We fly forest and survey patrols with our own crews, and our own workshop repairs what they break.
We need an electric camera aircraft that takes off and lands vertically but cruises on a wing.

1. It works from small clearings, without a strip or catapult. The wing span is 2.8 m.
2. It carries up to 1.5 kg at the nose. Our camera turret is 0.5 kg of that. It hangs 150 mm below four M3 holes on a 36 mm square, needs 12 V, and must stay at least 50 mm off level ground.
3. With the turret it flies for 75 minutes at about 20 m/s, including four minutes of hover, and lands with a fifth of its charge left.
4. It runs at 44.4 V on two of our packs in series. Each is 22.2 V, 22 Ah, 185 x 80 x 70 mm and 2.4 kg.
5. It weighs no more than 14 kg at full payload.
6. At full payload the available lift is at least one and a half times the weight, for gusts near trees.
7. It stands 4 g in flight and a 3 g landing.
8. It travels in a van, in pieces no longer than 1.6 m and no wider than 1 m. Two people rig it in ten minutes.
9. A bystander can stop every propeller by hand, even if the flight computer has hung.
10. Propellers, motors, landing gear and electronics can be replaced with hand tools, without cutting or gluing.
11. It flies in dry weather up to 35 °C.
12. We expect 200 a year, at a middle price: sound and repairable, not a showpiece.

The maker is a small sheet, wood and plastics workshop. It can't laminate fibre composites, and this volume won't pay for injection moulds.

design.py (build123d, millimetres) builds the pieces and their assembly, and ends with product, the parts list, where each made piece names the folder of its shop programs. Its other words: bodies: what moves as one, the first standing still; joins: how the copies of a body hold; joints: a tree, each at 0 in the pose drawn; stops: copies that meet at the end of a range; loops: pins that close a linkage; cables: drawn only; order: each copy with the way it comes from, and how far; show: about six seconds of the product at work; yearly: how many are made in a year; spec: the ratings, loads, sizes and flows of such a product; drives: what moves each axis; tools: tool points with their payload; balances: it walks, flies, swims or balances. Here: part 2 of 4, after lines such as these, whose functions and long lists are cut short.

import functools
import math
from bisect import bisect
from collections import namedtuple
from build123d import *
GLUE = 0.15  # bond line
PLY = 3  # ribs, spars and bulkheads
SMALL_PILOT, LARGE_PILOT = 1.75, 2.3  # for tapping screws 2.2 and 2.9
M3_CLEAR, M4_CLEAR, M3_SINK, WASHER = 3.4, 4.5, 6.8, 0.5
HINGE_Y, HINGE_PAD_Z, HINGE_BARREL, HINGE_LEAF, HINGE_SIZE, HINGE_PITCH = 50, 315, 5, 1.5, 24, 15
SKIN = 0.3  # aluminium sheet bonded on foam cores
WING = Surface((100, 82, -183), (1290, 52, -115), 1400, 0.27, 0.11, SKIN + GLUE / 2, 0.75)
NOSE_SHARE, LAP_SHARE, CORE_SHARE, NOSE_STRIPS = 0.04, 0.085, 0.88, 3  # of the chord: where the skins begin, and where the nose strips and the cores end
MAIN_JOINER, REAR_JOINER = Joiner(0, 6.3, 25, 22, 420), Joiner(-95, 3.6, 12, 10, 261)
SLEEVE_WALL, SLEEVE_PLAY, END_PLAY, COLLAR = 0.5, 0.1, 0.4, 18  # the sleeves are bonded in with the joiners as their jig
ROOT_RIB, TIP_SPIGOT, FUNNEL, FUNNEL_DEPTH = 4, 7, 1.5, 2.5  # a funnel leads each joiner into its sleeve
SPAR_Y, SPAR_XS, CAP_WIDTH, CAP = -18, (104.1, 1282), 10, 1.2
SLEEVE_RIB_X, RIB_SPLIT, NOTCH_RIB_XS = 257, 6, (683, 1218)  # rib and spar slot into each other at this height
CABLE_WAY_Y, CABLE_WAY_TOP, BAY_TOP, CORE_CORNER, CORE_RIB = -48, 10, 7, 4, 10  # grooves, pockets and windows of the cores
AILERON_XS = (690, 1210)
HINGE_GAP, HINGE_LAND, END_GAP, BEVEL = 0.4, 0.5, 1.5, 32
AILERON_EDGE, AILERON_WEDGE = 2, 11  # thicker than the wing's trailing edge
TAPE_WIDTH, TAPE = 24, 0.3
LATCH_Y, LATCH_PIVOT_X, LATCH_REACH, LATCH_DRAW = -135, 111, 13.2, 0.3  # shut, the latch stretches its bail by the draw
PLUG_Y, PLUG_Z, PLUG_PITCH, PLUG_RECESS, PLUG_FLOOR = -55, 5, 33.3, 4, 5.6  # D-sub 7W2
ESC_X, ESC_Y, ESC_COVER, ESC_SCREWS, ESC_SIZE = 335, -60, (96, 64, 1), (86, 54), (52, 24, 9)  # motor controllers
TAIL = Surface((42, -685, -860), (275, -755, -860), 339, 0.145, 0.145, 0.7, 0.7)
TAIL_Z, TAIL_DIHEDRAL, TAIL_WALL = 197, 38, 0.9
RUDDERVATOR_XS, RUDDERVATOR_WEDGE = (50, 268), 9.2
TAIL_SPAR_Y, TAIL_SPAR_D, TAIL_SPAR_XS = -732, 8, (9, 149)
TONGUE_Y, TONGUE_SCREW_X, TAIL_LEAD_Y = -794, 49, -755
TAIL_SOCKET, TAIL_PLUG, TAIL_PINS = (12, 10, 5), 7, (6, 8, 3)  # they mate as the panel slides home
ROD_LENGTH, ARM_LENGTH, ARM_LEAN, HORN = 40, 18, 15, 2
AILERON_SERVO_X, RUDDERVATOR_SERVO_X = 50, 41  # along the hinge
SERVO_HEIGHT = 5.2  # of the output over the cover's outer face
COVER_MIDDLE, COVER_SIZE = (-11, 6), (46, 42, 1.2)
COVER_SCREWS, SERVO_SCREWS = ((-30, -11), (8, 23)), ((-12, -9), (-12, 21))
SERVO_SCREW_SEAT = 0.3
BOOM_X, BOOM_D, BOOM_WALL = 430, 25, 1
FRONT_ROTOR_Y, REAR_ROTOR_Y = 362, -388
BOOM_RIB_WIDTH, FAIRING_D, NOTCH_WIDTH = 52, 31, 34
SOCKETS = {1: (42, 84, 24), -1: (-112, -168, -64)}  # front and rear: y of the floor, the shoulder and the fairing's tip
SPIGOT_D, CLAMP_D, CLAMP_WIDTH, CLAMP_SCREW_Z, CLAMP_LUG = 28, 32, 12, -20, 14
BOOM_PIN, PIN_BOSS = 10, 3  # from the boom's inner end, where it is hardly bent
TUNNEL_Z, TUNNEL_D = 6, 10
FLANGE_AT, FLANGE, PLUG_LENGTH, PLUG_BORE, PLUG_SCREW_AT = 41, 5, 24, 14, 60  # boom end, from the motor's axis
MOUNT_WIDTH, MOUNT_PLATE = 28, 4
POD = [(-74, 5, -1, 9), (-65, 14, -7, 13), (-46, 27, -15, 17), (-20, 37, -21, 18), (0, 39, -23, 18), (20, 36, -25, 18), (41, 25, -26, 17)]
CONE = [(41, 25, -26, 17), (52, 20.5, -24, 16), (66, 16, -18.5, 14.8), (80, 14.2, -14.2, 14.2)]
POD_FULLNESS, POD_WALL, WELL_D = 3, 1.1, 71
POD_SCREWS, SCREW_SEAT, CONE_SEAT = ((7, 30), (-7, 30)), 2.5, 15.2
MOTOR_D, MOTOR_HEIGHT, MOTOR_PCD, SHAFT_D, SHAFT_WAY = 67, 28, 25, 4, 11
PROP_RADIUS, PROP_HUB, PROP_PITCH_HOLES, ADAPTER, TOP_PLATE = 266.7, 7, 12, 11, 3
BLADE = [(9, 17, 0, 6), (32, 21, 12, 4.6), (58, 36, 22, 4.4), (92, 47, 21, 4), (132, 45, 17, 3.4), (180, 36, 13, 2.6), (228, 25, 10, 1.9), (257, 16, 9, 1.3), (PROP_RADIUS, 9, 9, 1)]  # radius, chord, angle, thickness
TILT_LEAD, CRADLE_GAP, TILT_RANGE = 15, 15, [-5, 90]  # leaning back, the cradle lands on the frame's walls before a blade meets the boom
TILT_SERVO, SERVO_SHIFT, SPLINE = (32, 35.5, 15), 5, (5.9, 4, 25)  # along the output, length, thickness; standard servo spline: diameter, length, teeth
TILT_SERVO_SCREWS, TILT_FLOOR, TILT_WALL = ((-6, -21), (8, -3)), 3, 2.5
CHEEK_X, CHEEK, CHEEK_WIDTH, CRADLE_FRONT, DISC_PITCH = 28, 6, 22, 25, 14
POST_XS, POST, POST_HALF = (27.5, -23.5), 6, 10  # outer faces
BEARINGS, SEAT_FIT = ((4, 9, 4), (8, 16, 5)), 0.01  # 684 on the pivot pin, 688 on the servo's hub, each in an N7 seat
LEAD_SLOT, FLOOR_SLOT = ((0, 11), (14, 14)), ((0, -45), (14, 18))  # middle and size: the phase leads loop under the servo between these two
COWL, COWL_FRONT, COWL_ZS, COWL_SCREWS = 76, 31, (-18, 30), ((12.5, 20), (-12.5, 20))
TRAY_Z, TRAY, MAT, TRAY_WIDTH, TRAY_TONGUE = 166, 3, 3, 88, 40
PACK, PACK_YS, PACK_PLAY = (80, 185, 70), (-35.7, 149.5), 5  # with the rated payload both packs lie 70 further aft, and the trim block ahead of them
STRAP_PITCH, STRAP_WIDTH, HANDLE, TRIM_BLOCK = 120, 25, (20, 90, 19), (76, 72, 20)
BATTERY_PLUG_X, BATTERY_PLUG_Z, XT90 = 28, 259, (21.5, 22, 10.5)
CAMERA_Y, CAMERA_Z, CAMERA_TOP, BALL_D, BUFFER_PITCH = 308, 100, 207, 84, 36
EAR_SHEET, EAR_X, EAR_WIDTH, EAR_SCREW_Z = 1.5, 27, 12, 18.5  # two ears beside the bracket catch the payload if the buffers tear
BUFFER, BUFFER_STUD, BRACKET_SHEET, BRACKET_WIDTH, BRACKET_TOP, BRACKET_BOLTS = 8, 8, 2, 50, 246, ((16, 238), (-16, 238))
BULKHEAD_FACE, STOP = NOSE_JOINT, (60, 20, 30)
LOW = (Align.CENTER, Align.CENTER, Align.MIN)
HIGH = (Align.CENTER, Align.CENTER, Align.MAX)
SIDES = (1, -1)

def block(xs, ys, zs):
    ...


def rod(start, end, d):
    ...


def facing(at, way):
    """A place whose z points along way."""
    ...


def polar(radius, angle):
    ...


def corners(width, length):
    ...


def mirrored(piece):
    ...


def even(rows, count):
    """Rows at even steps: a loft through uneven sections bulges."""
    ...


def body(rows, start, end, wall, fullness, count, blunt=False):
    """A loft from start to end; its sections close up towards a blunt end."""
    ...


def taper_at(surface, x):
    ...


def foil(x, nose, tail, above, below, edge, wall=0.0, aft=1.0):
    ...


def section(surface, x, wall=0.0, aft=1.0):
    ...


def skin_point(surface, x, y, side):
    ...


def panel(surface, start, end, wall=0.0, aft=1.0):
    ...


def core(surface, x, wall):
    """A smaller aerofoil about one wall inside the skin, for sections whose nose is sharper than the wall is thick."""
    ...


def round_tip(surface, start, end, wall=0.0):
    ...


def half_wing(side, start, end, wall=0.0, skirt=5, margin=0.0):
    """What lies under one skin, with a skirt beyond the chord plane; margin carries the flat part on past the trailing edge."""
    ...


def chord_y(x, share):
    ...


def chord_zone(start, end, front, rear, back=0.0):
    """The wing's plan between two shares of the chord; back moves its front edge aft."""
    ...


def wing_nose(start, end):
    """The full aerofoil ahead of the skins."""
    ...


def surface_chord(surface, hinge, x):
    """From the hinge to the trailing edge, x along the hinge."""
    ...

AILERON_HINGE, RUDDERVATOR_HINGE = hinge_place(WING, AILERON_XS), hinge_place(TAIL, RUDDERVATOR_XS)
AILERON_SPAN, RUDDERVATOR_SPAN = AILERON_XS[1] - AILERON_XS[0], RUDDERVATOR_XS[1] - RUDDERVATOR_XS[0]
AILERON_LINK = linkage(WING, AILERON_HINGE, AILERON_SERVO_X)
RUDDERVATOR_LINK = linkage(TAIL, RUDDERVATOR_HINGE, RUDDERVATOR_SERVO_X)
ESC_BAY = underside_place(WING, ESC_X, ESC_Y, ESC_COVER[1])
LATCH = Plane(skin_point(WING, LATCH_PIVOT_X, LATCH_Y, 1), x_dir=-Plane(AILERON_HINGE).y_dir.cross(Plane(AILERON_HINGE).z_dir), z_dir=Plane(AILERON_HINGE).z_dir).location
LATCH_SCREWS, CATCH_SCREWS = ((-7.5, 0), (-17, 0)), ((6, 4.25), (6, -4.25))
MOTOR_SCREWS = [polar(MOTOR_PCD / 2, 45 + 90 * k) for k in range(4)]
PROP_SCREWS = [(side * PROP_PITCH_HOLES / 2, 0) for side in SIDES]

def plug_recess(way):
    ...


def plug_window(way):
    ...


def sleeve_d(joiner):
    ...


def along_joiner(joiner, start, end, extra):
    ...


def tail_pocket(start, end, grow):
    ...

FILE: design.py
def make_camera_bracket():
    shelf, reach = CAMERA_TOP + EAR_SHEET + BUFFER, CAMERA_Y + BUFFER_PITCH / 2 + 7
    with BuildPart() as bracket:
        with BuildSketch(Plane.YZ) as side:
            Polygon((BULKHEAD_FACE, shelf), (reach, shelf), (reach, shelf + BRACKET_SHEET), (BULKHEAD_FACE + BRACKET_SHEET, shelf + BRACKET_SHEET),
                    (BULKHEAD_FACE + BRACKET_SHEET, BRACKET_TOP), (BULKHEAD_FACE, BRACKET_TOP), align=None)
            fillet(side.vertices().sort_by_distance((BULKHEAD_FACE + BRACKET_SHEET, shelf + BRACKET_SHEET, 0))[0], BRACKET_SHEET)
            fillet(side.vertices().sort_by_distance((BULKHEAD_FACE, shelf, 0))[0], 2 * BRACKET_SHEET)
        extrude(amount=BRACKET_WIDTH / 2, both=True)
        fillet(bracket.edges().filter_by(Axis.Z).group_by(Axis.Y)[-1] + bracket.edges().filter_by(Axis.Y).group_by(Axis.Z)[-1], 4)
        with Locations((0, CAMERA_Y, shelf)):
            Hole(11, 3)
            with Locations(*corners(BUFFER_PITCH, BUFFER_PITCH)):
                Hole(M3_CLEAR / 2, 3)
        with Locations(*[facing((x, BULKHEAD_FACE, z), (0, 1, 0)) for x, z in BRACKET_BOLTS]):
            Hole(M3_CLEAR / 2, 3)
    return bracket.part


# ---------------------------------------------------------------- wing

def boom_notches(grow=0.0):
    """Where the boom rib comes through the skins."""
    with BuildSketch() as notches:
        for way, (_, _, tip) in SOCKETS.items():
            with Locations((BOOM_X, tip + way * 76)):
                SlotOverall(160 + 2 * grow, NOTCH_WIDTH + 2 * grow, rotation=90)
    return notches.sketch


def surface_room(hinge, span):
    return block((-END_GAP, span + END_GAP), (-100, HINGE_GAP / 2), (-40, 20)).moved(hinge)


def aileron_notch(z):
    """The aileron's room seen from above, at z under its hinge."""
    spots = [(AILERON_HINGE * Pos(x, y, z)).position for x, y in ((-END_GAP, HINGE_GAP / 2), (-END_GAP, -100), (AILERON_SPAN + END_GAP, -100), (AILERON_SPAN + END_GAP, HINGE_GAP / 2))]
    return Face(Wire.make_polygon([(spot.X, spot.Y) for spot in spots]))


def bay_outline(place, middle, size, grow):
    with BuildSketch(place) as outline:
        with Locations(middle):
            RectangleRounded(size[0] + 2 * grow, size[1] + 2 * grow, 4 + grow)
    return outline.sketch


def seen_from_above(place, middle, size, grow, radius):
    """A bay's outline in the wing's plan."""
    spots = [(place * Pos(middle[0] + a * (size[0] / 2 + grow), middle[1] + b * (size[1] / 2 + grow))).position for a, b in ((1, 1), (-1, 1), (-1, -1), (1, -1))]
    with BuildSketch() as outline:
        Polygon(*[(spot.X, spot.Y) for spot in spots], align=None)
        fillet(outline.vertices(), radius)
    return outline.sketch


def bay_room(place, middle, size, screws):
    """The recess for a cover, the window behind it, its pilot holes and the way for the leads."""
    with BuildPart() as room:
        extrude(bay_outline(place * Pos(0, 0, -2), middle, size, 0.3), 2 + size[2])
        with BuildSketch(place):
            with Locations(middle):
                RectangleRounded(size[0] - 4, size[1] - 4, 2)
            with Locations(*screws):
                Circle(4.2, mode=Mode.SUBTRACT)
                Circle(SMALL_PILOT / 2)
        extrude(amount=9.8)
        with Locations(place * Pos(*middle, 7.1)):
            Box(size[0] + 10, 14, 7)
    return room.part


BAYS = {"servo": (AILERON_LINK[1], COVER_MIDDLE, COVER_SIZE, COVER_SCREWS), "controller": (ESC_BAY, (0, 0), ESC_COVER, corners(*ESC_SCREWS))}


def skin_plan(side):
    with BuildSketch() as plan:
        add(chord_zone(WING.root[0], WING.outer[0] - GLUE, NOSE_SHARE, 1, 2 * GLUE))
        add([boom_notches(), aileron_notch(0 if side > 0 else -11.5)], mode=Mode.SUBTRACT)
        if side > 0:
            with Locations(*[tuple((LATCH * Pos(x, y)).position)[:2] for x, y in LATCH_SCREWS]):
                Circle(1.5, mode=Mode.SUBTRACT)
        else:
            for place, middle, size, _ in BAYS.values():
                add(seen_from_above(place, middle, size, 0.4, 4.4), mode=Mode.SUBTRACT)
    return plan.sketch


def skin(side):
    start, end = WING.root[0] - 1, WING.outer[0] + 1
    with BuildPart() as sheet:
        extrude(skin_plan(side), 40, both=True)
        add(half_wing(side, start, end, skirt=1, margin=3), mode=Mode.INTERSECT)
        add(half_wing(side, start - 1, end + 1, SKIN, margin=5), mode=Mode.SUBTRACT)
    return sheet.part


@functools.cache
def make_right_upper_skin():
    return skin(1)


@functools.cache
def make_right_lower_skin():
    return skin(-1)


def make_left_upper_skin():
    return mirrored(make_right_upper_skin())


def make_left_lower_skin():
    return mirrored(make_right_lower_skin())


def cap_z(x, side):
    """The outer face of a spar cap, which runs straight just inside the skin."""
    z0, z1 = (skin_point(WING, at, SPAR_Y - CAP_WIDTH / 2, side).Z - side * (SKIN + GLUE) for at in SPAR_XS)
    return z0 + (z1 - z0) * (x - SPAR_XS[0]) / (SPAR_XS[1] - SPAR_XS[0])


def spar_room(start, end, split_z):
    """Notches for both caps, and the slot that drops over the web."""
    xs, cap_ys = (start - 1, end + 1), (SPAR_Y - CAP_WIDTH / 2 - 0.2, SPAR_Y + CAP_WIDTH / 2 + 0.2)
    return [block(xs, cap_ys, (cap_z(end, 1) - CAP - 0.1, 40)), block(xs, cap_ys, (-20, cap_z(end, -1) + CAP + 0.1)),
            block(xs, (SPAR_Y - PLY / 2 - 0.1, SPAR_Y + PLY / 2 + 0.1), (-20, split_z))]


def make_spar_web():
    start, end = SPAR_XS
    with BuildPart() as web:
        with BuildSketch():
            Polygon((start, cap_z(start, -1) + CAP), (end, cap_z(end, -1) + CAP), (end, cap_z(end, 1) - CAP), (start, cap_z(start, 1) - CAP), align=None)
            with Locations((SLEEVE_RIB_X, RIB_SPLIT + 15)):
                Rectangle(PLY + 0.2, 30.2, mode=Mode.SUBTRACT)
            with Locations((BOOM_X, 15)):
                Rectangle(BOOM_RIB_WIDTH + 0.3, 30.2, mode=Mode.SUBTRACT)
        extrude(amount=PLY / 2, both=True)
    return web.part


def make_rear_spar():
    start, end = NOTCH_RIB_XS[0] + PLY / 2 + 0.6 - AILERON_XS[0], NOTCH_RIB_XS[1] - PLY / 2 - AILERON_XS[0]
    depth = [2 * WING.edge + (surface_chord(WING, AILERON_HINGE, x) + HINGE_GAP) * 0.214 - SKIN - GLUE for x in (start, end)]
    with BuildPart() as spar:
        with BuildSketch():
            Polygon((start, -depth[0]), (end, -depth[1]), (end, -SKIN - GLUE), (start, -SKIN - GLUE), align=None)
        extrude(amount=PLY / 2, both=True)
    return spar.part


def rib_blank(x, front):
    """The inside of the wing at x, behind a share of the chord, about the rib's own middle."""
    with BuildPart() as blank:
        extrude(Face(section(WING, x + PLY / 2, SKIN + GLUE, CORE_SHARE)).moved(Pos(-x, 0, 0)), PLY, dir=(-1, 0, 0))
        split(bisect_by=Plane.XZ.offset(2 * GLUE - chord_y(x, front)))
    return blank.part


def make_sleeve_rib():
    x = SLEEVE_RIB_X
    with BuildPart() as plate:
        add(rib_blank(x, LAP_SHARE))
        add([room.moved(Pos(-x, 0, 0)) for room in spar_room(x - PLY / 2, x + PLY / 2, RIB_SPLIT)], mode=Mode.SUBTRACT)
        with BuildSketch(Plane.YZ):
            with Locations((CABLE_WAY_Y, CABLE_WAY_TOP / 2 - 1)):
                SlotOverall(32, CABLE_WAY_TOP + 2)
            with Locations((34, 7)):
                SlotOverall(28, 18)
            for joiner in (MAIN_JOINER, REAR_JOINER):
                with Locations((joiner.y, joiner.z)):
                    Circle(sleeve_d(joiner) / 2 + 0.1)
        extrude(amount=PLY, both=True, mode=Mode.SUBTRACT)
    return plate.part


def notch_rib(x):
    """Closes the wing at one end of the aileron."""
    with BuildPart() as plate:
        add(rib_blank(x, WING.hinge - (HINGE_GAP + PLY) / (chord_y(x, 0) - chord_y(x, 1))))
    return plate.part


def make_aileron_rib():
    return notch_rib(NOTCH_RIB_XS[0])


def make_outer_rib():
    return notch_rib(NOTCH_RIB_XS[1])


INNER_BAY = (WING.root[0] + ROOT_RIB, BOOM_X - BOOM_RIB_WIDTH / 2)
OUTER_BAY = (BOOM_X + BOOM_RIB_WIDTH / 2, WING.outer[0] - TIP_SPIGOT)


def nose_strip(bay, number=0, count=1):
    """The leading edge, with a rebate above and below that the skins lap onto."""
    start, end = (bay[0] + (bay[1] - bay[0]) * (number + k) / count + gap for k, gap in ((0, GLUE), (1, -GLUE)))
    hollow = [foil(x, nose - 1.6, tail, WING.above - 3.5 / (nose - tail), WING.below - 4.6 / (nose - tail), 0.3, aft=0.2)
              for x in (start - 1, end + 1) for nose, tail in [taper_at(WING, x)]]
    with BuildPart() as strip:
        extrude(chord_zone(start, end, NOSE_SHARE / 2, LAP_SHARE), 40, both=True)
        add(panel(WING, start - 1, end + 1, SKIN + GLUE, 0.2), mode=Mode.INTERSECT)
        add(wing_nose(start, end))
        add(Solid.make_loft(hollow, True), mode=Mode.SUBTRACT)
    return strip.part


def make_right_root_nose_strip():
    return nose_strip(INNER_BAY)


def make_left_root_nose_strip():
    return mirrored(make_right_root_nose_strip())


def make_right_inner_nose_strip():
    return nose_strip(OUTER_BAY, 0, NOSE_STRIPS)


def make_left_inner_nose_strip():
    return mirrored(make_right_inner_nose_strip())


def make_right_middle_nose_strip():
    return nose_strip(OUTER_BAY, 1, NOSE_STRIPS)


def make_left_middle_nose_strip():
    return mirrored(make_right_middle_nose_strip())


def make_right_outer_nose_strip():
    return nose_strip(OUTER_BAY, 2, NOSE_STRIPS)


def make_left_outer_nose_strip():
    return mirrored(make_right_outer_nose_strip())


def core_plan(start, end, behind):
    """A foam core lies behind the spar, or between it and the nose strips."""
    start, end, spar = start + 2 * GLUE, end - 2 * GLUE, CAP_WIDTH / 2 + 2 * GLUE
    with BuildSketch() as plan:
        add(chord_zone(start, end, LAP_SHARE, CORE_SHARE, 2 * GLUE))
        split(bisect_by=Plane.XZ.offset(-SPAR_Y + (spar if behind else -spar)), keep=Keep.TOP if behind else Keep.BOTTOM)
        if behind and start < AILERON_XS[0] < end:
            add(seen_from_above(AILERON_HINGE, (AILERON_SPAN / 2, HINGE_GAP + PLY - 50), (AILERON_SPAN + 26, 100), 0.5, CORE_CORNER), mode=Mode.SUBTRACT)
    return plan.sketch


def groove(start, end, y, width):
    with BuildSketch() as outline:
        with Locations(((start + end) / 2, y)):
            RectangleRounded(end - start + 30, width, CORE_CORNER)
    return outline.sketch


def bay_pocket(name):
    place, middle, size, _ = BAYS[name]
    return seen_from_above(place, middle, size, 4, CORE_CORNER)


def core_windows(start, end, count, front, rear):
    """A row of windows right through a core, narrow enough for the skin not to buckle; front and rear give their edges' y at x."""
    pitch, windows = (end - start - CORE_RIB) / count, []
    for k in range(count):
        near, far = start + CORE_RIB + k * pitch, start + (k + 1) * pitch
        with BuildSketch() as window:
            Polygon((near, rear(near)), (far, rear(far)), (far, front(far)), (near, front(near)), align=None)
            fillet(window.vertices(), CORE_CORNER + 1)
        windows.append((window.sketch, 28))
    return windows


# Each core: its ends, whether it lies behind the spar, and the pockets in its underside with their tops
Core = namedtuple("Core", "start end behind pockets")
ROOT_CORE = Core(WING.root[0] + 35, SLEEVE_RIB_X - PLY / 2, True,
                 [(groove(WING.root[0] + 35, SLEEVE_RIB_X, CABLE_WAY_Y - 3, 38), CABLE_WAY_TOP),
                  (groove(WING.root[0] + 35, SLEEVE_RIB_X, REAR_JOINER.y, sleeve_d(REAR_JOINER) + 0.9), REAR_JOINER.z + sleeve_d(REAR_JOINER) / 2 + 0.3)])
BAY_CORE = Core(SLEEVE_RIB_X + 6, INNER_BAY[1], True, [(groove(SLEEVE_RIB_X, INNER_BAY[1], CABLE_WAY_Y - 8, 52), CABLE_WAY_TOP), (bay_pocket("controller"), BAY_TOP - 3)])
OUTER_CORE = Core(*OUTER_BAY, True,
                  [(groove(OUTER_BAY[0], AILERON_XS[0] + 10, CABLE_WAY_Y, 10), BAY_TOP), (bay_pocket("servo"), BAY_TOP),
                   *core_windows(OUTER_BAY[0], AILERON_XS[0], 2, lambda x: SPAR_Y - 12, lambda x: SPAR_Y - 42),
                   *core_windows(OUTER_BAY[0], AILERON_XS[0] - 15, 2, lambda x: SPAR_Y - 48, lambda x: chord_y(x, 0.73)),
                   *core_windows(AILERON_XS[0] + 70, OUTER_BAY[1], 5, lambda x: SPAR_Y - 12, lambda x: chord_y(x, 0.62))])
NOSE_CORE = Core(*OUTER_BAY, False, core_windows(*OUTER_BAY, 8, lambda x: chord_y(x, LAP_SHARE) - 7, lambda x: SPAR_Y + 12))


def foam_core(core):
    with BuildPart() as foam:
        extrude(core_plan(*core[:3]), 40, both=True)
        add(panel(WING, core.start - 1, core.end + 1, SKIN + GLUE, 0.92), mode=Mode.INTERSECT)
        for outline, top in core.pockets:
            extrude(outline.moved(Pos(0, 0, top)), 40, dir=(0, 0, -1), mode=Mode.SUBTRACT)
    return foam.part


def make_right_root_core():
    return foam_core(ROOT_CORE)


def make_left_root_core():
    return mirrored(make_right_root_core())


def make_right_bay_core():
    return foam_core(BAY_CORE)


def make_left_bay_core():
    return mirrored(make_right_bay_core())


def make_right_outer_core():
    return foam_core(OUTER_CORE)


def make_left_outer_core():
    return mirrored(make_right_outer_core())


def make_right_nose_core():
    return foam_core(NOSE_CORE)


def make_left_nose_core():
    return mirrored(make_right_nose_core())


@functools.cache
def make_right_root_rib():
    x = WING.root[0]
    with BuildPart() as plate:
        add([block((x, x + ROOT_RIB), (-200, 100), (-20, 40)), block((x, x + 11), (PLUG_Y - 22, PLUG_Y + 22), (PLUG_Z - 8.5, PLUG_Z + 8.5)),
             block((x, x + 34), (LATCH_Y - 6, LATCH_Y + 6), (-20, 40))])
        add([block((x, x + COLLAR), (joiner.y - sleeve_d(joiner) / 2 - 5, joiner.y + sleeve_d(joiner) / 2 + 5), (-20, 40)) for joiner in (MAIN_JOINER, REAR_JOINER)])
        add(panel(WING, x - 1, x + 36, SKIN + GLUE, 0.95), mode=Mode.INTERSECT)
        add(wing_nose(x, x + ROOT_RIB))
        add([plug_recess(1), plug_window(1), *spar_room(x + 5, x + COLLAR, 40),
             *(along_joiner(joiner, x + FUNNEL_DEPTH, x + COLLAR + 1, 2 * GLUE) for joiner in (MAIN_JOINER, REAR_JOINER))], mode=Mode.SUBTRACT)
        for joiner in (MAIN_JOINER, REAR_JOINER):
            with Locations(facing((x, joiner.y, joiner.z), (-1, 0, 0))):
                CounterSinkHole(joiner.d / 2 + GLUE, joiner.d / 2 + GLUE + FUNNEL, COLLAR, 90)
        with Locations(*[LATCH * Pos(*at) for at in LATCH_SCREWS]):
            Hole(SMALL_PILOT / 2, 7.2)
        with BuildSketch(Plane.YZ.offset(x + 1.5)):
            with Locations((45, 6)):
                SlotOverall(46, 18)
        extrude(amount=5, mode=Mode.SUBTRACT)
    return plate.part


def make_left_root_rib():
    return mirrored(make_right_root_rib())


def boom_socket(way):
    floor, shoulder, tip = SOCKETS[way]
    full, end = floor + way * 4, shoulder + way * (CLAMP_WIDTH + 1)
    with BuildPart() as socket:
        with BuildSketch():
            with BuildLine():
                Polyline((FAIRING_D / 2, full), (FAIRING_D / 2, shoulder), (SPIGOT_D / 2, shoulder), (SPIGOT_D / 2, end), (0, end), (0, tip), (4, tip))
                TangentArc((FAIRING_D / 2, full), (4, tip), tangent=(0, -way))
            make_face()
        revolve(axis=Axis.Y)
    return socket.part.moved(Pos(BOOM_X, 0, 0) * Rot(0, 90, 0))


@functools.cache
def make_right_boom_rib():
    start, end = BOOM_X - BOOM_RIB_WIDTH / 2, BOOM_X + BOOM_RIB_WIDTH / 2
    webs = [block((BOOM_X - 1, BOOM_X + 1), (-200, 100), (-20, 40)), block((start - 2, end + 2), (SPAR_Y - 3.2, SPAR_Y + 3.2), (-20, 40)),
            block((start - 2, end + 2), (SPAR_Y - 6.5, SPAR_Y + 6.5), (16.5, 40)), block((start - 2, end + 2), (SPAR_Y - 6.5, SPAR_Y + 6.5), (-20, -4.5)),
            block((start - 2, BOOM_X), (MAIN_JOINER.y - 15.5, MAIN_JOINER.y + 15), (-20, 40)),
            rod((BOOM_X, SOCKETS[-1][2] - 15, TUNNEL_Z), (BOOM_X, SOCKETS[1][0], TUNNEL_Z), TUNNEL_D + 2.4)]
    with BuildPart() as node:
        with BuildSketch():  # what the skins leave bare
            add([boom_notches(-0.2), chord_zone(start - 1, end + 1, -0.1, NOSE_SHARE)])
        extrude(amount=40, both=True)
        add(panel(WING, start, end), mode=Mode.INTERSECT)
        add(panel(WING, start, end, SKIN + GLUE, 0.92))
        add(panel(WING, start - 1, end + 1, SKIN + GLUE + 1.2, 0.8) - webs, mode=Mode.SUBTRACT)
        add([boom_socket(way) for way in SIDES])
        with Locations(*[(BOOM_X, floor + way * BOOM_PIN, 0) for way, (floor, _, _) in SOCKETS.items()]):
            Cylinder(3.5, FAIRING_D / 2 + PIN_BOSS, align=HIGH)
        add([*spar_room(start, end, 0), along_joiner(MAIN_JOINER, start - 1, MAIN_JOINER.reach + END_PLAY, 2 * GLUE)], mode=Mode.SUBTRACT)
        for way, (floor, shoulder, _) in SOCKETS.items():
            mouth = shoulder + way * (CLAMP_WIDTH + 1)
            with Locations(facing((BOOM_X, mouth, 0), (0, way, 0))):
                CounterSinkHole(BOOM_D / 2 + 0.1, BOOM_D / 2 + 0.5, abs(mouth - floor), 90)
            add(block((BOOM_X - 1, BOOM_X + 1), (shoulder + way, mouth + way), (-20, 0)), mode=Mode.SUBTRACT)  # slit under the clamp
            with Locations((BOOM_X, floor + way * BOOM_PIN, -FAIRING_D / 2)):
                Hole(LARGE_PILOT / 2, PIN_BOSS + 1)
        # leads enter from the wing and run both ways to the booms
        add([rod((BOOM_X, SOCKETS[-1][0] - 1, TUNNEL_Z), (BOOM_X, SOCKETS[1][0] + 1, TUNNEL_Z), TUNNEL_D),
             block((BOOM_X - 9, BOOM_X + 9), (CABLE_WAY_Y - 16, CABLE_WAY_Y + 16), (-1.5, 13))], mode=Mode.SUBTRACT)
    return node.part


def make_left_boom_rib():
    return mirrored(make_right_boom_rib())


@functools.cache
def make_right_wing_tip():
    x = WING.outer[0]
    with BuildPart() as tip:
        add(round_tip(WING, x, WING.tip))
        add([panel(WING, x - TIP_SPIGOT, x, SKIN + GLUE, 0.9), wing_nose(x - TIP_SPIGOT, x)])  # spigot between the skins
        add(round_tip(WING, x + 1.5, WING.tip - 22, 1.2), mode=Mode.SUBTRACT)
        extrude(Face(core(WING, x + 3, 2.2)), 11, dir=(-1, 0, 0), mode=Mode.SUBTRACT)
    return tip.part


def make_left_wing_tip():
    return mirrored(make_right_wing_tip())


def bay_frame(place, middle, size, screws):
    with BuildPart() as frame:
        extrude(bay_outline(place * Pos(0, 0, -1), middle, size, 3), 8.5)
        add(panel(WING, place.position.X - 60, place.position.X + 60, SKIN + GLUE, 0.92), mode=Mode.INTERSECT)
        add(bay_room(place, middle, size, screws), mode=Mode.SUBTRACT)
    return frame.part


def make_right_servo_frame():
    return bay_frame(*BAYS["servo"])


def make_left_servo_frame():
    return mirrored(make_right_servo_frame())


def make_right_controller_frame():
    return bay_frame(*BAYS["controller"])


def make_left_controller_frame():
    return mirrored(make_right_controller_frame())


def make_controller_cover():
    with BuildPart() as cover:
        with BuildSketch():
            RectangleRounded(*ESC_COVER[:2], 4)
        extrude(amount=ESC_COVER[2])
        with Locations(*corners(*ESC_SCREWS)):
            Hole(1.25)
    return cover.part


# ---------------------------------------------------------------- control surfaces and tail panels

def wedge_corners(chord, edge, angle):
    """A control surface's section as y, z: flat on top, bevelled under the hinge."""
    rise, lean = math.tan(math.radians(angle)), math.tan(math.radians(BEVEL))
    heel = (edge + (chord - HINGE_GAP / 2 + lean * HINGE_LAND) * rise) / (1 + lean * rise)
    return [(-HINGE_GAP / 2, 0), (-chord, 0), (-chord, -edge), (-HINGE_GAP / 2 - (heel - HINGE_LAND) * lean, -heel), (-HINGE_GAP / 2, -HINGE_LAND)]


def wedge(surface, hinge, span, edge, angle):
    return Solid.make_loft([Wire.make_polygon([(x, y, z) for y, z in wedge_corners(surface_chord(surface, hinge, x), edge, angle)]) for x in (0, span)], True)


HORN_SLOT_YS, HORN_SLOT_Z = (-24, -8), -3


def horn_slot(x):
    with BuildPart() as slot:
        with BuildSketch(Plane.XY.offset(HORN_SLOT_Z)):
            with Locations((x, sum(HORN_SLOT_YS) / 2)):
                SlotOverall(HORN_SLOT_YS[1] - HORN_SLOT_YS[0], HORN + 0.2, rotation=90)
        extrude(amount=-12)
    return slot.part


def make_right_aileron():
    with BuildPart() as aileron:
        add(wedge(WING, AILERON_HINGE, AILERON_SPAN, AILERON_EDGE, AILERON_WEDGE))
        add(horn_slot(AILERON_SERVO_X), mode=Mode.SUBTRACT)
    return aileron.part


def make_left_aileron():
    return mirrored(make_right_aileron())


def make_right_ruddervator():
    with BuildPart() as ruddervator:
        add(wedge(TAIL, RUDDERVATOR_HINGE, RUDDERVATOR_SPAN, 2 * TAIL.edge, RUDDERVATOR_WEDGE))
        for ends in ((-1, RUDDERVATOR_SERVO_X - 3), (RUDDERVATOR_SERVO_X + 3, RUDDERVATOR_SPAN + 1)):  # hollow from both ends
            for x in ends:
                with BuildSketch(Plane.YZ.offset(x)):
                    Polygon(*wedge_corners(surface_chord(TAIL, RUDDERVATOR_HINGE, x) - 8, 2 * TAIL.edge + 1.3, RUDDERVATOR_WEDGE)[::-1], align=None)
                    offset(amount=-TAIL_WALL, kind=Kind.INTERSECTION)
            loft(ruled=True, mode=Mode.SUBTRACT)
        add(horn_slot(RUDDERVATOR_SERVO_X), mode=Mode.SUBTRACT)
    return ruddervator.part


def make_left_ruddervator():
    return mirrored(make_right_ruddervator())


def tape(span):
    with BuildPart() as strip:
        with BuildSketch():
            RectangleRounded(span - 2, TAPE_WIDTH, 1)
        extrude(amount=TAPE)
    return strip.part


def make_aileron_tape():
    return tape(AILERON_SPAN)


def make_ruddervator_tape():
    return tape(RUDDERVATOR_SPAN)


def make_horn():
    down, back = polar(ARM_LENGTH, ARM_LEAN)
    rear, front, top = HORN_SLOT_YS[0] + 1.2, HORN_SLOT_YS[1] - 1.2, HORN_SLOT_Z - 0.1
    with BuildPart() as horn:
        with BuildSketch() as side:
            Polygon((front, top), (rear, top), (rear, -10), (-back - 1, -down - 4), (-back + 3.2, -down - 2.4), (-back + 3.2, -down + 2.6), (front, -12), align=None)
            fillet(side.vertices().sort_by(Axis.Y)[:3], 2.5)
            with Locations((-back, -down)):
                Circle(1.05, mode=Mode.SUBTRACT)
        extrude(amount=HORN / 2, both=True)
    return horn.part


def make_right_servo_cover():
    with BuildPart() as cover:
        extrude(bay_outline(Location(), COVER_MIDDLE, COVER_SIZE, 0), COVER_SIZE[2])
        with Locations(*SERVO_SCREWS):
            Cylinder(2.6, SERVO_HEIGHT - 1, align=LOW)
            with Locations(Rot(0, 180, 0)):
                CounterBoreHole(1.15, 2.2, SERVO_SCREW_SEAT, SERVO_HEIGHT)
        with Locations(*COVER_SCREWS):
            Hole(1.25)
        with BuildSketch():
            SlotOverall(18, HORN + 1.4, rotation=90)  # for the arm
        extrude(amount=COVER_SIZE[2], mode=Mode.SUBTRACT)
    return cover.part


def make_left_servo_cover():
    return mirrored(make_right_servo_cover())


@functools.cache
def make_right_tail_panel():
    root, outer = TAIL.root[0], TAIL.outer[0]
    bay = (RUDDERVATOR_LINK[1], COVER_MIDDLE, COVER_SIZE)
    solid = [rod((root, TAIL_SPAR_Y, 0), (TAIL_SPAR_XS[1] + 3, TAIL_SPAR_Y, 0), TAIL_SPAR_D + 2.4), block((root, TAIL_SPAR_XS[1] + 3), (TAIL_SPAR_Y - 0.6, TAIL_SPAR_Y + 0.6), (-20, 20)),
             block((TAIL_SPAR_XS[1] + 1, TAIL_SPAR_XS[1] + 3), (-770, -700), (-20, 20)), block((root, TONGUE_SCREW_X + 7.5), (TONGUE_Y - 15, TONGUE_Y + 7), (-20, 20)),
             extrude(bay_outline(bay[0] * Pos(0, 0, -2), *bay[1:], 2), 9.5), tail_pocket(root, root + TAIL_PLUG, 1.5)]
    with BuildPart() as tail:
        add([panel(TAIL, root, outer), round_tip(TAIL, outer, TAIL.tip)])
        add(panel(TAIL, root + 1.5, outer - 1, TAIL_WALL, TAIL.hinge - 0.03) - solid, mode=Mode.SUBTRACT)
        add(round_tip(TAIL, outer - 3, TAIL.tip - 14, TAIL_WALL + 0.3), mode=Mode.SUBTRACT)
        add([surface_room(RUDDERVATOR_HINGE, RUDDERVATOR_SPAN), bay_room(*bay, COVER_SCREWS), tail_pocket(root - 1, root + TAIL_PLUG + 1, GLUE),
             block((root - 1, TONGUE_SCREW_X + 5.5), (TONGUE_Y - 5.2, TONGUE_Y + 5.2), (-1.7, 2.7))], mode=Mode.SUBTRACT)
        with Locations(facing((root, TAIL_SPAR_Y, 0), (-1, 0, 0))):
            CounterSinkHole(TAIL_SPAR_D / 2 + 0.1, TAIL_SPAR_D / 2 + 0.5, TAIL_SPAR_XS[1] + 1 - root, 90)
        with Locations(facing((root, TAIL_SPAR_Y + 20, 0), (-1, 0, 0))):
            Hole(4.5, 4)
        with Locations(facing((TONGUE_SCREW_X, TONGUE_Y, -8), (0, 0, -1))):
            CounterBoreHole(M3_CLEAR / 2, 3.2, 4.5, 11.7)
    return tail.part


def make_left_tail_panel():
    return mirrored(make_right_tail_panel())


# ---------------------------------------------------------------- booms and rotor heads

def boom_length(way):
    return abs((FRONT_ROTOR_Y if way > 0 else REAR_ROTOR_Y) - SOCKETS[way][0]) - FLANGE_AT - FLANGE


def boom_holes(way):
    """Along the boom from its inner end, and diameter: close holes for the pin in the wing and the screw in the plug, which clock the rotor."""
    return (BOOM_PIN, 3), (boom_length(way) - (PLUG_SCREW_AT - FLANGE_AT - FLANGE), 3.1)


def boom(way):
    with BuildPart() as tube:
        with BuildSketch(Plane.XZ):
            Circle(BOOM_D / 2)
            Circle(BOOM_D / 2 - BOOM_WALL, mode=Mode.SUBTRACT)
        extrude(amount=-boom_length(way))
        for y, d in boom_holes(way):
            with Locations((0, y, -BOOM_D / 2)):
                Hole(d / 2, 3)
    return tube.part


def make_front_boom():
    return boom(1)


def make_rear_boom():
    return boom(-1)


CLAMP_SLIT, CLAMP_CROWN, CLAMP_FOOT = 2, 15.3, CLAMP_SCREW_Z - 4


def clamp_outline():
    with BuildSketch() as outline:
        Circle(CLAMP_D / 2)
        with Locations((0, CLAMP_FOOT / 2)):
            RectangleRounded(CLAMP_LUG, -CLAMP_FOOT, 1.5)
        fillet(outline.vertices().filter_by_position(Axis.Y, -CLAMP_D / 2, 0, (True, False)), 3.2)
        split(bisect_by=Plane.XZ.offset(-CLAMP_CROWN))  # the ring bends here
    return outline.sketch


def make_boom_clamp():
    with BuildPart() as clamp:
        extrude(clamp_outline(), CLAMP_WIDTH)
        Hole(SPIGOT_D / 2 + 0.03)
        add(block((-CLAMP_SLIT / 2, CLAMP_SLIT / 2), (CLAMP_FOOT - 1, 0), (0, CLAMP_WIDTH)), mode=Mode.SUBTRACT)
        with Locations(facing((CLAMP_LUG / 2, CLAMP_SCREW_Z, CLAMP_WIDTH / 2), (1, 0, 0))):
            CounterBoreHole(1.5, M3_CLEAR / 2, CLAMP_LUG / 2, CLAMP_LUG)
    return clamp.part


PLUG_D, PLUG_END = BOOM_D - 2 * BOOM_WALL - 0.1, FLANGE_AT + FLANGE + PLUG_LENGTH


def boom_plug(way, y=0):
    """The spigot that is bonded into a boom, and the cable bore and tapped hole that go with it, for a motor at y."""
    with BuildPart() as plug:
        with Locations(facing((0, y + way * (FLANGE_AT + FLANGE), 0), (0, way, 0))):
            Cylinder(PLUG_D / 2, PLUG_LENGTH, align=LOW)
        chamfer(plug.edges().filter_by(GeomType.CIRCLE).sort_by(lambda edge: way * edge.center().Y)[-1], 0.5)
    screw_y = y + way * PLUG_SCREW_AT
    return plug.part, [rod((0, y + way * FLANGE_AT, 0), (0, y + way * PLUG_END, 0), PLUG_BORE), rod((0, screw_y, -BOOM_D), (0, screw_y, 0), 3)]


def mount_outline():
    with BuildSketch() as outline:
        with Locations((0, (FLANGE_AT + FLANGE - MOUNT_WIDTH / 2) / 2)):
            Rectangle(MOUNT_WIDTH, FLANGE_AT + FLANGE + MOUNT_WIDTH / 2)
        fillet(outline.vertices().group_by(Axis.Y)[0], 5)
    return outline.sketch

def make_motor_mount():
    plug, holes = boom_plug(1)
    with BuildPart() as mount:
        extrude(mount_outline().moved(Pos(0, 0, -BOOM_D / 2)), MOUNT_PLATE)
        with Locations((0, FLANGE_AT + FLANGE / 2)):
            Box(MOUNT_WIDTH, FLANGE, BOOM_D)
        add(plug)
        add(holes, mode=Mode.SUBTRACT)
        with Locations(Pos(0, 0, -BOOM_D / 2) * Rot(0, 180, 0)):
            Hole(SHAFT_WAY / 2, MOUNT_PLATE)
            with Locations(*MOTOR_SCREWS):
                CounterSinkHole(M3_CLEAR / 2, M3_SINK / 2, MOUNT_PLATE, 90)
            with Locations(*POD_SCREWS):
                Hole(1.5, MOUNT_PLATE)
    return mount.part


SERVO_SEAT, FRAME_FLANGE, FRAME_NECK, FRAME_WAIST, FRAME_FILLET = -TILT_SERVO[2] / 2, -TILT_LEAD - FLANGE_AT, 15, -34, 4.5
FRAME_SCREWS = [(x + SERVO_SHIFT, y) for x, y in TILT_SERVO_SCREWS]
FRAME_CORNERS = [(-FRAME_NECK, FRAME_FLANGE - FLANGE), (FRAME_NECK, FRAME_FLANGE - FLANGE), (POST_XS[0], FRAME_WAIST), (POST_XS[0], POST_HALF), (POST_XS[1], POST_HALF), (POST_XS[1], FRAME_WAIST)]


def slot_outline(middle, size):
    with BuildSketch() as outline:
        with Locations(middle):
            RectangleRounded(*size, 3.5)
    return outline.sketch


def frame_pocket():
    """The room for the servo, between two walls that thicken into the bearing posts."""
    sides = [[(x - side * POST, 30), (x - side * POST, -POST_HALF), (x - side * TILT_WALL, -POST_HALF - 6), (x - side * TILT_WALL, FRAME_WAIST), (side * (FRAME_NECK - 1), FRAME_FLANGE)]
             for side, x in zip(SIDES, POST_XS)]
    with BuildSketch() as pocket:
        Polygon(*sides[1], *sides[0][::-1], align=None)
        fillet(pocket.vertices(), FRAME_FILLET)
    return pocket.sketch


def make_tilt_frame():
    plug, holes = boom_plug(-1, -TILT_LEAD)
    bottom = SERVO_SEAT - TILT_FLOOR
    with BuildPart() as frame:
        with BuildSketch(Plane.XY.offset(bottom)):
            Polygon(*FRAME_CORNERS, align=None)
        extrude(amount=BOOM_D / 2 - bottom)
        add([plug, block((-FRAME_NECK, FRAME_NECK), (FRAME_FLANGE - FLANGE, FRAME_FLANGE), (bottom, 0))])
        extrude(frame_pocket().moved(Pos(0, 0, SERVO_SEAT)), 30, dir=(0, 0, 1), mode=Mode.SUBTRACT)
        extrude(slot_outline(*FLOOR_SLOT), 20, both=True, mode=Mode.SUBTRACT)
        add([block((-30, 30), (-POST_HALF, 20), (POST_HALF, 20)), *holes], mode=Mode.SUBTRACT)  # the cradle swings over the posts
        for side, x, (_, outside, width) in zip(SIDES, POST_XS, BEARINGS):
            with Locations(facing((x, 0, 0), (side, 0, 0))):
                CounterBoreHole(outside * 5 / 12, (outside - SEAT_FIT) / 2, width, POST)
        with Locations(*[facing((x, y, bottom), (0, 0, -1)) for x, y in FRAME_SCREWS]):
            CounterSinkHole(M3_CLEAR / 2, M3_SINK / 2, TILT_FLOOR, 90)
    return frame.part


CRADLE_HALF, CHEEK_FOOT, CRADLE_MOTOR_SCREWS = CHEEK_X + CHEEK, -8, [(x, y - TILT_LEAD) for x, y in MOTOR_SCREWS]
STOP_Y = (BOOM_D / 2 - polar(CRADLE_GAP, TILT_RANGE[0])[0]) / polar(1, -TILT_RANGE[0])[1]  # the plate's shoulders, which land on the frame's walls


def cradle_outline():
    edge = [(15, STOP_Y - 3), (18, STOP_Y), (POST_XS[0], STOP_Y), (CRADLE_HALF, -CHEEK_WIDTH / 2), (CRADLE_HALF, CHEEK_WIDTH / 2), (18, CRADLE_FRONT)]
    with BuildSketch() as outline:
        Polygon(*edge, *[(-x, y) for x, y in edge[::-1]], align=None)
        fillet(outline.vertices().filter_by(lambda corner: abs(abs(corner.X) - 18) < 0.1), 6.5)
    return outline.sketch


def make_tilt_cradle():
    with BuildPart() as cradle:
        extrude(cradle_outline().moved(Pos(0, 0, CRADLE_GAP)), MOUNT_PLATE, dir=(0, 0, 1))
        add([block((side * CHEEK_X, side * CRADLE_HALF), (-CHEEK_WIDTH / 2, CHEEK_WIDTH / 2), (CHEEK_FOOT, CRADLE_GAP)) for side in SIDES])
        extrude(slot_outline(*LEAD_SLOT), 20, both=True, mode=Mode.SUBTRACT)
        with Locations(facing((0, -TILT_LEAD, CRADLE_GAP), (0, 0, -1))):
            Hole(SHAFT_WAY / 2, MOUNT_PLATE)
        with Locations(*[facing((x, y, CRADLE_GAP), (0, 0, -1)) for x, y in CRADLE_MOTOR_SCREWS]):
            CounterSinkHole(M3_CLEAR / 2, M3_SINK / 2, MOUNT_PLATE, 90)
        with Locations(*[(x, y, CRADLE_GAP) for x, y in COWL_SCREWS]):
            Hole(1.5, MOUNT_PLATE)
        with Locations(facing((CRADLE_HALF, 0, 0), (1, 0, 0))):
            Hole(2.5, CHEEK)
        with Locations(*[facing((-CRADLE_HALF, side * DISC_PITCH / 2, 0), (-1, 0, 0)) for side in SIDES]):
            Hole(M3_CLEAR / 2, CHEEK)
    return cradle.part


PIN_THREAD, PIN_JOURNAL, PIN_HEAD, PIN_RELIEF, PIN_SLOT = CRADLE_HALF - POST_XS[0] - 0.1, 4.5, (8, 2), (3.8, 1.5), (1, 1.2)


def make_pivot_pin():
    """Its head seats on the cheek, and its shoulder leaves the bearings 0.1 of end play."""
    with BuildPart() as pin:
        Cylinder(2.5, PIN_THREAD - PIN_RELIEF[1], align=LOW)
        Cylinder(PIN_RELIEF[0] / 2, PIN_THREAD, align=LOW)
        Cylinder(BEARINGS[0][0] / 2 - 0.005, PIN_JOURNAL, align=HIGH)
        chamfer(pin.edges().filter_by(GeomType.CIRCLE).group_by(Axis.Z)[0], 0.3)
        with Locations((0, 0, PIN_THREAD + PIN_HEAD[1])):
            Cylinder(PIN_HEAD[0] / 2, PIN_HEAD[1], align=HIGH)
            Box(PIN_HEAD[0] + 1, *PIN_SLOT, align=HIGH, mode=Mode.SUBTRACT)
    return pin.part


def cowl_body(inset):
    rear = -TILT_LEAD - COWL / 2
    with BuildPart() as solid:
        with BuildSketch(Plane.XY.offset(COWL_ZS[0] + inset)) as plan:
            with Locations((0, (rear + COWL_FRONT) / 2)):
                Rectangle(COWL - 2 * inset, COWL_FRONT - rear - 2 * inset)
            fillet(plan.vertices().group_by(Axis.Y)[-1], 22 - inset)
            fillet(plan.vertices().group_by(Axis.Y)[0], COWL / 2 - 1 - inset)
        extrude(amount=COWL_ZS[1] - COWL_ZS[0])
        fillet(solid.edges().group_by(Axis.Z)[0], 13 - inset)
    return solid.part


def make_cowl():
    with BuildPart() as cowl:
        with Locations(*[(x, y, CRADLE_GAP) for x, y in COWL_SCREWS]):
            Cylinder(4.4, CRADLE_GAP - COWL_ZS[0], align=HIGH)
        add(cowl_body(POD_WALL / 2), mode=Mode.INTERSECT)
        add(cowl_body(0) - cowl_body(POD_WALL))
        with Locations(*[facing((x, y, COWL_ZS[0]), (0, 0, -1)) for x, y in COWL_SCREWS]):
            CounterBoreHole(M3_CLEAR / 2, 3.2, CRADLE_GAP - COWL_ZS[0] - SCREW_SEAT, CRADLE_GAP - COWL_ZS[0])
        add(block((-CRADLE_HALF - 0.4, CRADLE_HALF + 0.4), (-60, 15), (-20, CRADLE_GAP + MOUNT_PLATE + 0.4)), mode=Mode.SUBTRACT)  # the frame swings through here
        add([rod((0, 0, 0), (50, 0, 0), PIN_HEAD[0] + 1), *(rod((0, side * DISC_PITCH / 2, 0), (-50, side * DISC_PITCH / 2, 0), 7) for side in SIDES)], mode=Mode.SUBTRACT)
    return cowl.part


def make_pod():
    with BuildPart() as pod:
        add(body(POD, FLANGE_AT - 0.2, POD[0][0], 0, POD_FULLNESS, 14, True))
        add(body(POD, FLANGE_AT + 1, POD[0][0] + 5, POD_WALL, POD_FULLNESS, 14, True), mode=Mode.SUBTRACT)
        with Locations(*[(x, y, -BOOM_D / 2) for x, y in POD_SCREWS]):
            Cylinder(4.4, 12.4, align=HIGH)
        with Locations(*[facing((x, y, -30), (0, 0, -1)) for x, y in POD_SCREWS]):
            CounterBoreHole(M3_CLEAR / 2, 3.2, 30 - BOOM_D / 2 - SCREW_SEAT, 20)
        Cylinder(WELL_D / 2, 30, align=LOW, mode=Mode.SUBTRACT)
        Cylinder(17, 30, align=HIGH, mode=Mode.SUBTRACT)  # cooling air, and the motor's screws
    return pod.part


def make_boom_cone():
    start, end = CONE[0][0], CONE[-1][0]
    with BuildPart() as cone:
        add(body(CONE, start, end, 0, POD_FULLNESS, 6))
        add(body(CONE, start - 1, end - 4, POD_WALL, POD_FULLNESS, 6), mode=Mode.SUBTRACT)
        with BuildPart():
            with Locations((0, PLUG_SCREW_AT, -10)):
                Cylinder(4.4, 20, align=HIGH)
            add(body(CONE, PLUG_SCREW_AT - 6, PLUG_SCREW_AT + 6, POD_WALL / 2, POD_FULLNESS, 3), mode=Mode.INTERSECT)
        add(rod((0, start, 0), (0, end, 0), BOOM_D + 0.2), mode=Mode.SUBTRACT)
        with Locations(facing((0, PLUG_SCREW_AT, -30), (0, 0, -1))):
            CounterBoreHole(M3_CLEAR / 2, 3.2, 30 - CONE_SEAT, 20)
    return cone.part


HUB_D, STUD = 22, 4


def make_prop_adapter():
    with BuildPart() as adapter:
        Cylinder(HUB_D / 2, ADAPTER, align=LOW)
        with Locations((0, 0, ADAPTER)):
            Cylinder(SHAFT_D / 2 - 0.02, STUD, align=LOW)
        chamfer(adapter.edges().filter_by(GeomType.CIRCLE).filter_by(lambda edge: edge.radius > SHAFT_D or edge.center().Z > ADAPTER + 1), 0.3)
        Hole(SHAFT_D / 2 + 0.05, STUD + 1)
        with Locations(*PROP_SCREWS):
            Hole(M3_CLEAR / 2)
    return adapter.part


def make_prop_plate():
    with BuildPart() as plate:
        Cylinder(HUB_D / 2, TOP_PLATE, align=LOW)
        chamfer(plate.edges().group_by(Axis.Z)[-1], 1)
        with Locations(*PROP_SCREWS):
            Hole(M3_CLEAR / 2)
    return plate.part


# ---------------------------------------------------------------- bought units

def make_motor_base():
    with BuildPart() as base:
        with BuildSketch():
            Circle(28)
            with PolarLocations(28, 4):
                Circle(10, mode=Mode.SUBTRACT)
        extrude(amount=5)
        Cylinder(10, 23, align=LOW)  # holds the two ball bearings
        Hole(4.1)
        with Locations(*MOTOR_SCREWS):
            Hole(1.5, 5)
    return base.part


def make_motor_windings():
    with BuildPart() as stator:
        with BuildSketch(Plane.XY.offset(8)):
            Circle(30)
            Circle(10, mode=Mode.SUBTRACT)
            with PolarLocations(25, 24):
                Rectangle(12, 1.6, mode=Mode.SUBTRACT)
        extrude(amount=15)
    return stator.part


def make_motor_bell():
    with BuildPart() as bell:
        with BuildSketch(Plane.XZ):
            Polygon((0, 0.5), (4, 0.5), (4, 23.5), (12, 23.5), (12, 25), (30.3, 25), (30.3, 6.5), (MOTOR_D / 2, 6.5), (MOTOR_D / 2, 25.5), (32, MOTOR_HEIGHT - 1),
                    (12, MOTOR_HEIGHT - 1), (12, MOTOR_HEIGHT), (SHAFT_D / 2, MOTOR_HEIGHT), (SHAFT_D / 2, MOTOR_HEIGHT + STUD), (0, MOTOR_HEIGHT + STUD), align=None)
        revolve(axis=Axis.Z)
        with BuildSketch(Plane.XY.offset(24)):
            with PolarLocations(21.5, 6):
                RectangleRounded(13, 13, 3)
        extrude(amount=4, mode=Mode.SUBTRACT)
        with Locations(*[(x, y, MOTOR_HEIGHT) for x, y in PROP_SCREWS]):
            Hole(1.5, 4.5)
    return bell.part


@functools.cache
def make_anticlockwise_propeller():
    sections = []
    for radius, chord, angle, thickness in even(BLADE, 15):
        points = [(chord / 2 * math.cos(t), thickness / 2 * math.sin(t) * (1 + 0.35 * math.cos(t))) for t in (math.pi * k / 6 for k in range(12))]
        curve = Edge.make_spline([Vector(0, y, z) for y, z in points], periodic=True, parameters=list(range(13)))
        sections.append(Wire([curve.moved(Pos(radius, 0, PROP_HUB / 2) * Rot(angle, 0, 0))]))
    blade = Solid.make_loft(sections)
    with BuildPart() as propeller:
        Cylinder(14, PROP_HUB, align=LOW)
        with PolarLocations(0, 2):
            add(blade)
        Hole(SHAFT_D / 2 + 0.03)
        with Locations(*PROP_SCREWS):
            Hole(1.6)
    return propeller.part


def make_clockwise_propeller():
    return mirrored(make_anticlockwise_propeller())


def case(width, length, height, radius=1.5):
    with BuildPart() as unit:
        Box(width, length, height, align=LOW)
        fillet(unit.edges().filter_by(Axis.Z), radius)
    return unit.part


def make_motor_controller():
    with BuildPart() as controller:
        add(case(*ESC_SIZE))
        with Locations((0, 0, ESC_SIZE[2])):
            with GridLocations(0, 4, 1, 5):
                Box(ESC_SIZE[0] - 16, 2, 1.5, align=HIGH, mode=Mode.SUBTRACT)
    return controller.part


def make_tilt_servo():
    width, length, thick = TILT_SERVO
    with BuildPart() as servo:
        with BuildSketch(Plane.YZ):
            with Locations((thick / 2 - length / 2, 0)):
                RectangleRounded(length, thick, 3)
        extrude(amount=width / 2, both=True)
        with Locations(facing((-width / 2, 0, 0), (-1, 0, 0))):
            Cylinder(5.5, 1.5, align=LOW)
            Hole(3, 3)
        with Locations(*[(x, y, SERVO_SEAT) for x, y in TILT_SERVO_SCREWS]):
            Hole(1.5, 6)
    return servo.part


def spline_section(x, play=0.0):
    d, _, teeth = SPLINE
    with BuildSketch(Plane.YZ.offset(x)) as star:
        Polygon(*[polar(d / 2 + play - 0.3 * (k % 2), 180 * k / teeth) for k in range(2 * teeth)], align=None)
    return star.sketch


def make_tilt_servo_output():
    face = -TILT_SERVO[0] / 2 - 1.5
    with BuildPart() as output:
        add(rod((face, 0, 0), (face + 4.3, 0, 0), SPLINE[0]))
        extrude(spline_section(face), SPLINE[1], dir=(-1, 0, 0))
    return output.part


def make_tilt_servo_disc():
    """Slid through its bearing onto the servo's spline, so that the servo carries torque alone; the cradle's cheek keeps it on."""
    face = SERVO_SHIFT - TILT_SERVO[0] / 2 - 1.5
    with BuildPart() as disc:
        add([rod((-CHEEK_X, 0, 0), (-CHEEK_X + 4, 0, 0), 20), rod((-CHEEK_X, 0, 0), (POST_XS[1], 0, 0), 10), rod((-CHEEK_X, 0, 0), (face - 0.3, 0, 0), BEARINGS[1][0] - 0.01)])
        extrude(spline_section(face, 0.02), SPLINE[1] + 0.1, dir=(-1, 0, 0), mode=Mode.SUBTRACT)
        with Locations(*[facing((-CHEEK_X, side * DISC_PITCH / 2, 0), (-1, 0, 0)) for side in SIDES]):
            Hole(1.5, 4)
    return disc.part


def make_surface_servo():
    with BuildPart() as servo:
        with Locations((-16, 6)):
            Box(24, 24, 8)
        fillet(servo.edges().filter_by(Axis.X), 1)
        with BuildSketch():
            with Locations((SERVO_SCREWS[0][0], 6)):
                SlotOverall(35.4, 5.4, rotation=90)
        extrude(amount=1, both=True)
        with Locations(*SERVO_SCREWS):
            Hole(1)
        with Locations(facing((-4, 0, 0), (1, 0, 0))):
            Hole(2, 3)
    return servo.part


def make_surface_servo_arm():
    with BuildPart() as arm:
        with BuildSketch(Plane.YZ):
            Polygon((-3, 0), (-2.4, -ARM_LENGTH), (2.4, -ARM_LENGTH), (3, 0), align=None)
            with Locations((0, -ARM_LENGTH)):
                Circle(2.4)
                Circle(1.05, mode=Mode.SUBTRACT)
        extrude(amount=HORN / 2, both=True)
        add([rod((-3.7, 0, 0), (HORN / 2, 0, 0), 6.6), rod((-6.8, 0, 0), (0, 0, 0), 3.9)])
    return arm.part


CLEVIS_WIDTH, CLEVIS_THROAT, CLEVIS_LENGTH = 5.4, 8, 14


def make_clevis():
    with BuildPart() as clevis:
        with BuildSketch(Plane.YZ):
            Circle(2.3)
            with Locations((CLEVIS_THROAT / 2, 0)):
                Rectangle(CLEVIS_THROAT, 4.6)
        extrude(amount=CLEVIS_WIDTH / 2, both=True)
        Box(HORN + 0.3, 2 * CLEVIS_THROAT - 3, 6, mode=Mode.SUBTRACT)
        add(rod((0, CLEVIS_THROAT, 0), (0, CLEVIS_LENGTH, 0), 4))
        add([rod((0, CLEVIS_THROAT - 1, 0), (0, CLEVIS_LENGTH, 0), 2), rod((-3, 0, 0), (0, 0, 0), 2), rod((0, 0, 0), (3, 0, 0), 2.1)], mode=Mode.SUBTRACT)
    return clevis.part


def tube(outside, bore, length, closed=False, lead_in=0.0):
    with BuildPart() as stock:
        Cylinder(outside / 2, length, align=LOW)
        if lead_in:
            chamfer(stock.edges().filter_by(GeomType.CIRCLE), lead_in)
        Cylinder(bore / 2, length - closed, align=LOW, mode=Mode.SUBTRACT)
    return stock.part


def sleeve(joiner, length, closed=False):
    return tube(sleeve_d(joiner), joiner.d + SLEEVE_PLAY, length, closed)


def make_spar_cap():
    with BuildPart() as cap:
        Box(SPAR_XS[1] - SPAR_XS[0] - 1, CAP_WIDTH, CAP)
    return cap.part


def d_sub(shell):
    with BuildPart() as half:
        with BuildSketch():
            RectangleRounded(39.2, 12.5, 1.5)
            with GridLocations(PLUG_PITCH, 0, 2, 1):
                Circle(1.5, mode=Mode.SUBTRACT)
        extrude(amount=1)
        Box(27, 10, 8, align=HIGH)
        with BuildSketch(Plane.XY.offset(1)):
            RectangleRounded(25.2 + shell, 8.2 + shell, 2.5)
            if shell:
                RectangleRounded(25.3, 8.3, 2.4, mode=Mode.SUBTRACT)
        extrude(amount=5.9)
    return half.part


def make_wing_plug():
    return d_sub(1)


def make_wing_socket():
    return d_sub(0)


LATCH_SHEET, LATCH_PIVOT_Z, BAIL_Z, BAIL_WIRE, BAIL_BOW = 0.8, 5, 3.6, 1.2, 2


def make_latch_base():
    with BuildPart() as base:
        add(block((-21, 2.7), (-3.75, 3.75), (0, LATCH_SHEET)))
        add([block((-2.7, 2.7), (side * 2.95, side * 3.75), (0, LATCH_PIVOT_Z + 2.2)) for side in SIDES])
        add(rod((0, -5.2, LATCH_PIVOT_Z), (0, 5.2, LATCH_PIVOT_Z), 2))
        with Locations(*LATCH_SCREWS):
            Hole(1.35, 2)
    return base.part


def make_latch_lever():
    with BuildPart() as lever:
        with BuildSketch(Plane.XZ) as side:
            Polygon((3.6, 1.4), (3.6, 8.8), (-25, 8.8), (-25, 7.6), (-6, 1.4), align=None)
            fillet(side.vertices().group_by(Axis.X)[-1], 3)
        extrude(amount=4.7, both=True)
        add(block((-26, 4), (-3.9, 3.9), (0, 8.8 - LATCH_SHEET)), mode=Mode.SUBTRACT)
        add([rod((0, -6, LATCH_PIVOT_Z), (0, 6, LATCH_PIVOT_Z), 2.1), rod((-4, -6, BAIL_Z), (-4, 6, BAIL_Z), BAIL_WIRE + 0.1)], mode=Mode.SUBTRACT)
        with Locations(*[(x, y, 8.8) for x, y in LATCH_SCREWS]):
            Hole(2.3, LATCH_SHEET)  # the driver passes here
    return lever.part


def make_latch_bail():
    """Spring wire; its legs are bowed, and straighten a little as the lever goes over centre."""
    reach = LATCH_REACH + BAIL_WIRE / 2
    leg = [(-4, 2), (-4, 6.6), (reach / 2 - 2, 6.6 + BAIL_BOW), (reach, 6.6)]
    with BuildPart() as bail:
        with BuildLine():
            path = FilletPolyline(*[(x, y, BAIL_Z) for x, y in leg + [(x, -y) for x, y in leg[::-1]]], radius=1.3)
        with BuildSketch(Plane(path @ 0, z_dir=path % 0)):
            Circle(BAIL_WIRE / 2)
        sweep(path=path)
    return bail.part


def make_latch_catch():
    with BuildPart() as catch:
        add(block((0, 9.5), (-7.5, 7.5), (0, LATCH_SHEET)))
        with BuildSketch(Plane.XZ):
            Polygon((-LATCH_SHEET, 0), (0, 0), (0, 4.9), (1.8, 5.8), (1.8, 6.6), (-LATCH_SHEET, 5.4), align=None)
        extrude(amount=3.75, both=True)
        with Locations(*CATCH_SCREWS):
            Hole(1.35)
    return catch.part


def hinge_leaf(way, knuckles):
    with BuildPart() as leaf:
        add(block((-HINGE_SIZE / 2, HINGE_SIZE / 2), (way * (HINGE_BARREL / 2 + 0.3), way * HINGE_SIZE / 2), (0, HINGE_LEAF)))
        for xs in knuckles:
            add([rod((xs[0], 0, HINGE_BARREL / 2), (xs[1], 0, HINGE_BARREL / 2), HINGE_BARREL - 0.4), block(xs, (way * 0.8, way * HINGE_BARREL), (0.4, HINGE_LEAF))])
        add(rod((-8, 0, HINGE_BARREL / 2), (8, 0, HINGE_BARREL / 2), 2.5), mode=Mode.ADD if way < 0 else Mode.SUBTRACT)
        with Locations(*[(side * HINGE_PITCH / 2, way * HINGE_PITCH / 2) for side in SIDES]):
            Hole(1.2)
    return leaf.part


def make_hinge_fixed_leaf():
    return hinge_leaf(-1, [(-HINGE_SIZE / 2, -5.1), (5.1, HINGE_SIZE / 2)])


def make_hinge_moving_leaf():
    return hinge_leaf(1, [(-5, 5)])


def make_pack():
    with BuildPart() as pack:
        Box(*PACK, align=LOW)
        fillet(pack.edges(), 4)
    return pack.part


def make_pack_handle():
    """A lifting loop over the pack's middle, and a finger loop at its front end to draw it out by."""
    width, length, height = HANDLE
    with BuildPart() as handle:
        with BuildSketch(Plane.YZ):
            for y, size in ((0, length), (PACK[1] / 2 - 10, height)):
                with Locations((y, height / 2)):
                    RectangleRounded(size, height, 8)
                    RectangleRounded(size - 2, height - 2, 7, mode=Mode.SUBTRACT)
        extrude(amount=width / 2, both=True)
        add(block((-width / 2, width / 2), (5 - PACK[1] / 2, PACK[1] / 2 - 5), (0, 1)))
    return handle.part


def make_strap():
    top = PACK[2] + MAT + TRAY + 1
    with BuildPart() as strap:
        with BuildSketch(Plane.XZ):
            with Locations((0, top / 2)):
                RectangleRounded(PACK[0] + 2, top + 2, 1)
                Rectangle(PACK[0], top, mode=Mode.SUBTRACT)
        extrude(amount=STRAP_WIDTH / 2, both=True)
        add(block((PACK[0] / 2 - 16, PACK[0] / 2 - 4), (-STRAP_WIDTH / 2 - 2, STRAP_WIDTH / 2 + 2), (top, top + 3)))  # it doubles back through this buckle
    return strap.part


def make_battery_socket():
    with BuildPart() as socket:
        Box(*XT90)
        with Locations((0, 7, 0)):
            Box(19, 8, 8, mode=Mode.SUBTRACT)
    return socket.part
